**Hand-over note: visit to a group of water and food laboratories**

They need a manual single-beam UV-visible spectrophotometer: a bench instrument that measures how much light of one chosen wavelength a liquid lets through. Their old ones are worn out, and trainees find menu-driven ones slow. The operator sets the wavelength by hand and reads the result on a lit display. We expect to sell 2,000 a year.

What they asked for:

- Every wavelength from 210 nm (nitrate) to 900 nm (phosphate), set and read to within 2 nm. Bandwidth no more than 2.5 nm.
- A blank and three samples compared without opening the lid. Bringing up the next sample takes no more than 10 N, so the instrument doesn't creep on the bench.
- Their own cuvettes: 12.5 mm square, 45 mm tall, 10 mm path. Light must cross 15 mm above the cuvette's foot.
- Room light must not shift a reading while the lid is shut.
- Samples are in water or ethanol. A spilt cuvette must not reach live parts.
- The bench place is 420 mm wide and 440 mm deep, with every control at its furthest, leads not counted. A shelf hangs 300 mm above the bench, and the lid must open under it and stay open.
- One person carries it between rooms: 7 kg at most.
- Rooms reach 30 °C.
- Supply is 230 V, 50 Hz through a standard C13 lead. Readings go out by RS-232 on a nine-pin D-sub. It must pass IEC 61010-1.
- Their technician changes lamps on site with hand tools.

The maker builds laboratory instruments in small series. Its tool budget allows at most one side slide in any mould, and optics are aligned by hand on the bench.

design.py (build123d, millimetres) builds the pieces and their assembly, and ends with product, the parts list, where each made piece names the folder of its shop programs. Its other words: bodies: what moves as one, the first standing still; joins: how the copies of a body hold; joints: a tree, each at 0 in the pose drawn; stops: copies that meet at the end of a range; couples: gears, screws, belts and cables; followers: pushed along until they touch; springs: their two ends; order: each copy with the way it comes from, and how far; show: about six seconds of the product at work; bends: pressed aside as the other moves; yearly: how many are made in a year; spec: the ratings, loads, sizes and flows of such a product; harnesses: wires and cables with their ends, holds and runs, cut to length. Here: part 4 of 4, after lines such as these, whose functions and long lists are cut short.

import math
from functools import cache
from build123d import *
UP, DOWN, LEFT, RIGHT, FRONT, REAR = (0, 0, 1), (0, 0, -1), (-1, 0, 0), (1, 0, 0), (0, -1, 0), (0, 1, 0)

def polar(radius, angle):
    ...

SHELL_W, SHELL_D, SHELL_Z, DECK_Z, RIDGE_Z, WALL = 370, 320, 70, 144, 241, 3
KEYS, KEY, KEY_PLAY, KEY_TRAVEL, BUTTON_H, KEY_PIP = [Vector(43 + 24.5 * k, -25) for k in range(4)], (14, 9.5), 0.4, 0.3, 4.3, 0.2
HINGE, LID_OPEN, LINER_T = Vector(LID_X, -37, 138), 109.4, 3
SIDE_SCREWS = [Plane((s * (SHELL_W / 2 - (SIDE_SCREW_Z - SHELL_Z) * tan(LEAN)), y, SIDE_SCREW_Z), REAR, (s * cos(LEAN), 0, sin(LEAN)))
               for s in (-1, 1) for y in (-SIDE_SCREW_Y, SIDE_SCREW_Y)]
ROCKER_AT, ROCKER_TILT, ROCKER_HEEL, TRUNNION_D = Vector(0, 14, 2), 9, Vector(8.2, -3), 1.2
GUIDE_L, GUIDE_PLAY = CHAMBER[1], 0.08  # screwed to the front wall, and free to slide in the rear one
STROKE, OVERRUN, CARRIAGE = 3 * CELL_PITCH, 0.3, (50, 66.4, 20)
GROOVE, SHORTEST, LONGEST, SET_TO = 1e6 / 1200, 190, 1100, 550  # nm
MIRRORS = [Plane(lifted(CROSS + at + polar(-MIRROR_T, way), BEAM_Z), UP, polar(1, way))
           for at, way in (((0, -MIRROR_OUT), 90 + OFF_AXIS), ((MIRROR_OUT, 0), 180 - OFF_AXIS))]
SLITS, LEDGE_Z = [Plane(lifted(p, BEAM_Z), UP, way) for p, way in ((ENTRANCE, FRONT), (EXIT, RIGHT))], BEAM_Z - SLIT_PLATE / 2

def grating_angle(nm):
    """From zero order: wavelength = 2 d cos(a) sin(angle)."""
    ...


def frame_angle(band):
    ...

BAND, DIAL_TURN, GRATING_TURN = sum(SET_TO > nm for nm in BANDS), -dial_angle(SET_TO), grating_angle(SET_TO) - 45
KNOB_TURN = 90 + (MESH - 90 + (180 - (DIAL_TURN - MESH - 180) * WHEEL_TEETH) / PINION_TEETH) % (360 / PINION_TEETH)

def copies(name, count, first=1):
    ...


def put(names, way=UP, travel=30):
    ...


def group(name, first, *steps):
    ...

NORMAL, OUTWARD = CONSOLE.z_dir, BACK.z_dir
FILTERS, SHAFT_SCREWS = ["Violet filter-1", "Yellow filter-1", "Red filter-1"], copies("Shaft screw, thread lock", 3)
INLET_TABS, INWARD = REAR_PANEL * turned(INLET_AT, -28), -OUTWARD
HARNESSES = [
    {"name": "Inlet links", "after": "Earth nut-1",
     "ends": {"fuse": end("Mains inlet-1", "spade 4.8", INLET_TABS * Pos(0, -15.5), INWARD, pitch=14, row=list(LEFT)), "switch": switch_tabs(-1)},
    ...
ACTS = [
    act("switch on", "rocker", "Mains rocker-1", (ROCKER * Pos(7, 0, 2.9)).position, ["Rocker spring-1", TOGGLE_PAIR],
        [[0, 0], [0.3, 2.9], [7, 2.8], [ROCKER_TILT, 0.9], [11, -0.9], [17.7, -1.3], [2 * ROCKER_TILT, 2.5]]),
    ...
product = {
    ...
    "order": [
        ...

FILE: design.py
        group("monochromator", "Optical box-1",
              put(["Bush-1", "Bush-3", "Bush-5", *copies("Spring lug", 2)], DOWN), put(["Bush-2", "Bush-4", "Bush-6", "Stop pin-1"], UP, 45),
              *[step for k in (1, 2) for step in (
                  group(f"slit {k}", f"Slit plate-{k}", *[put(name, SLITS[k - 1].z_dir, 5) for name in copies("Slit jaw", 2 * k, 2 * k - 1)]), put(f"@slit {k}", UP, 45))],
              *[step for k, m in enumerate(MIRRORS, 1) for step in (
                  group(f"mirror {k}", f"Mirror mount-{k}", put(f"Concave mirror-{k}", m.z_dir)),
                  put(copies("Mount spring", 3 * k, 3 * k - 2), m.z_dir, 10), put(f"@mirror {k}", m.z_dir, 10), put(copies("Mount screw, thread lock", 3 * k, 3 * k - 2), -m.z_dir))],
              group("lever", "Grating shaft-1", put("Grating lever-1", DOWN), put(["Span eccentric-1", "Shaft washer-1"], DOWN), put(["Span screw, thread lock-1", SHAFT_SCREWS[0]], DOWN)),
              put("@lever", DOWN, 40), group("grating", "Grating seat-1", put("Grating-1")), put(["@grating", "Frame shaft-1"], UP, 60),
              put("Zero screw, thread lock-1", polar(1, GRATING_TURN), 8),
              group("filters", "Filter frame-1", put("Frame pin-1", DOWN), *[put(name, polar(1, 90 + frame_angle(BAND))) for name in FILTERS]), put("@filters", DOWN, 70),
              put("Shaft washer-2", DOWN), put([SHAFT_SCREWS[1], *copies("Lug screw", 2)], DOWN),
              put(copies("Lever spring", 2), DOWN),  # each is stretched and hooked in
              group("cams", "Dial shaft-1", put("Wavelength cam-1", DOWN), put("Filter cam-1", DOWN), put("Shaft washer-3", DOWN), put(SHAFT_SCREWS[2], DOWN)), put("@cams", DOWN, 95),
              put(["Lamp switch-1", "Switch lever-1"], DOWN), put(copies("Switch screw", 2), DOWN),
              group("cover", "Box cover-1", put("Knob stud-1"), put("Stud screw, thread lock-1", DOWN), put("Wave washer-1", UP, 50), put("Knob spindle-1", UP, 50),
                    put("Spindle clip-1", FRONT, 10)),
              put("@cover"), put(copies("Cover screw", 4)), put("Dial wheel-1", UP, 50), group("dial", "Dial hub-1", put("Dial-1")), put("@dial"),
              put("Vernier-1"), put(copies("Vernier screw, thread lock", 2), UP, 40), put("Dial screw, thread lock-1", LEFT, 10)),
        put("@monochromator", UP, 60), put(copies("Box screw", 3), DOWN, 50),
        group("chamber", "Chamber-1", put("Plunger nut-1", DOWN), put(["Shutter pivot-1", "Shutter stop-1"], LEFT, 15),
              put([*copies("Detector standoff", 2), *copies("Shield nut", 2), "Tube grommet-1"], RIGHT, 25), put("Tie mount-6", REAR),
              put(copies("Corner seal", 4), UP, 70), put("Detector seal-1", LEFT), put("Rod felt-1", FRONT),
              put(["Detent plunger, thread lock-1", "Detent ball-1"], DOWN), put("Shutter-1", RIGHT, 15), put("Pivot screw, thread lock-1", RIGHT, 15),
              group("detector", "Detector board-1", put("Photodiode-1", RIGHT)), put("@detector", LEFT), put(copies("Detector screw", 2), LEFT)),
        put("@chamber", UP, 60), put(copies("Chamber screw", 4), UP, 70),
        group("lens", "Lens tube-1", put("Lens-1", LEFT)), put("@lens", LEFT, 62),
        group("carriage", "Carriage-1", put("Detent strip-1", DOWN), put(copies("Strip screw", 2), DOWN),
              put("Cell holder-1"), put("Cell spring-1"), put(copies("Holder screw", 2), UP, 40)),
        put("@carriage", UP, 70), put(copies("Guide rod", 2), REAR, GUIDE_L), put("Front plate-1", FRONT), put(copies("Front screw", 2), FRONT),
        put("Pull rod-1", FRONT, 85), put("Rod knob-1", FRONT), put("Detector shield-1", LEFT, 20), put(copies("Shield screw", 2), LEFT),
        group("rear panel", "Rear panel-1", put("Earth stud-1", OUTWARD), put(["Mains inlet-1", "Mains rocker-1", "Rocker plunger-1", "Rocker spring-1"], OUTWARD, 40),
              put("Serial port-1", OUTWARD), put(["Fan frame-1", "Fan rotor-1"], -OUTWARD),
              put([*copies("Inlet screw", 2), *copies("Jack post", 2), *copies("Fan screw, thread lock", 4)], OUTWARD),
              put([*copies("Fan nut", 4), *copies("Socket nut", 4), "Earth lock washer-2"], INWARD), put("Earth nut-1", INWARD)),
        put("@rear panel"), put(copies("Panel screw", 3), DOWN), put(copies("Panel nut", 3), UP, 5),
        group("shell", "Shell-1", put("Chamber seal-1", DOWN), put("Tie mount-7", -NORMAL), put("Dial window-1"), put("Deck label-1"),
              group("lid", "Lid-1", put("Lid liner-1", DOWN)), put("@lid"), put("Hinge pin-1", LEFT, 15), put("Hinge pin-2", RIGHT, 15),
              group("display", "Display board-1", put(["Display-1", "Display face-1"], NORMAL),
                    *[put([f"Key switch-{k}", f"Key button-{k}"], NORMAL) for k in range(1, 5)]),
              put([*copies("Console screw", 5), *copies("Light pipe", 4)], NORMAL), put(copies("Console spacer", 5), -NORMAL),  # the tapped spacers lock the screws as studs
              put("Overlay-1", NORMAL), put(copies("Key", 4), -NORMAL), put("@display", -NORMAL), put(copies("Console nut", 5), -NORMAL)),
        put(copies("Cuvette", 4), UP, 45),  # the user loads them through the open lid
        put("@shell", UP, 110), *[put(f"Shell screw-{k}", side.z_dir) for k, side in enumerate(SIDE_SCREWS, 1)],
        group("knob", "Wavelength knob-1", put("Knob insert-1", polar(1, KNOB_TURN))), put("@knob"), put("Knob screw-1", polar(1, KNOB_TURN)),
    ],
    "harnesses": HARNESSES,
    "show": [{"move": {"rocker": 2 * ROCKER_TILT}, "seconds": 0.2}, {"light": True, "seconds": 0.3}, {"move": {"knob": 540, "fan": 1440}, "seconds": 1.5}, {"move": {"lid": LID_OPEN}, "seconds": 1},
             {"move": {"cuvette 2": 60}, "seconds": 0.6}, {"move": {"cuvette 2": 0}, "seconds": 0.6}, {"move": {"changer": STROKE}, "seconds": 0.8},
             {"move": {"lid": 0}, "seconds": 1}, {"move": {"key 4": KEY_TRAVEL}, "seconds": 0.2}, {"move": {"key 4": 0, "changer": 0}, "seconds": 0.8}],
    "spec": {"volts": 230, "watts": 80, "size": [SHELL_W, None, 240], "grams": 5600, "mates": [["Cell holder-1", "cuvette holder"], ["Cuvette-1", "cuvette"]],
             "wetted": copies("Cuvette", 4), "meets": ["water", "ethanol"], "range_c": [5, 35], "acts": ACTS,
             "work": [{"drive": "knob", "by": "finger", "out": "grating", "travel": grating_angle(LONGEST) - grating_angle(SHORTEST)}]},
}
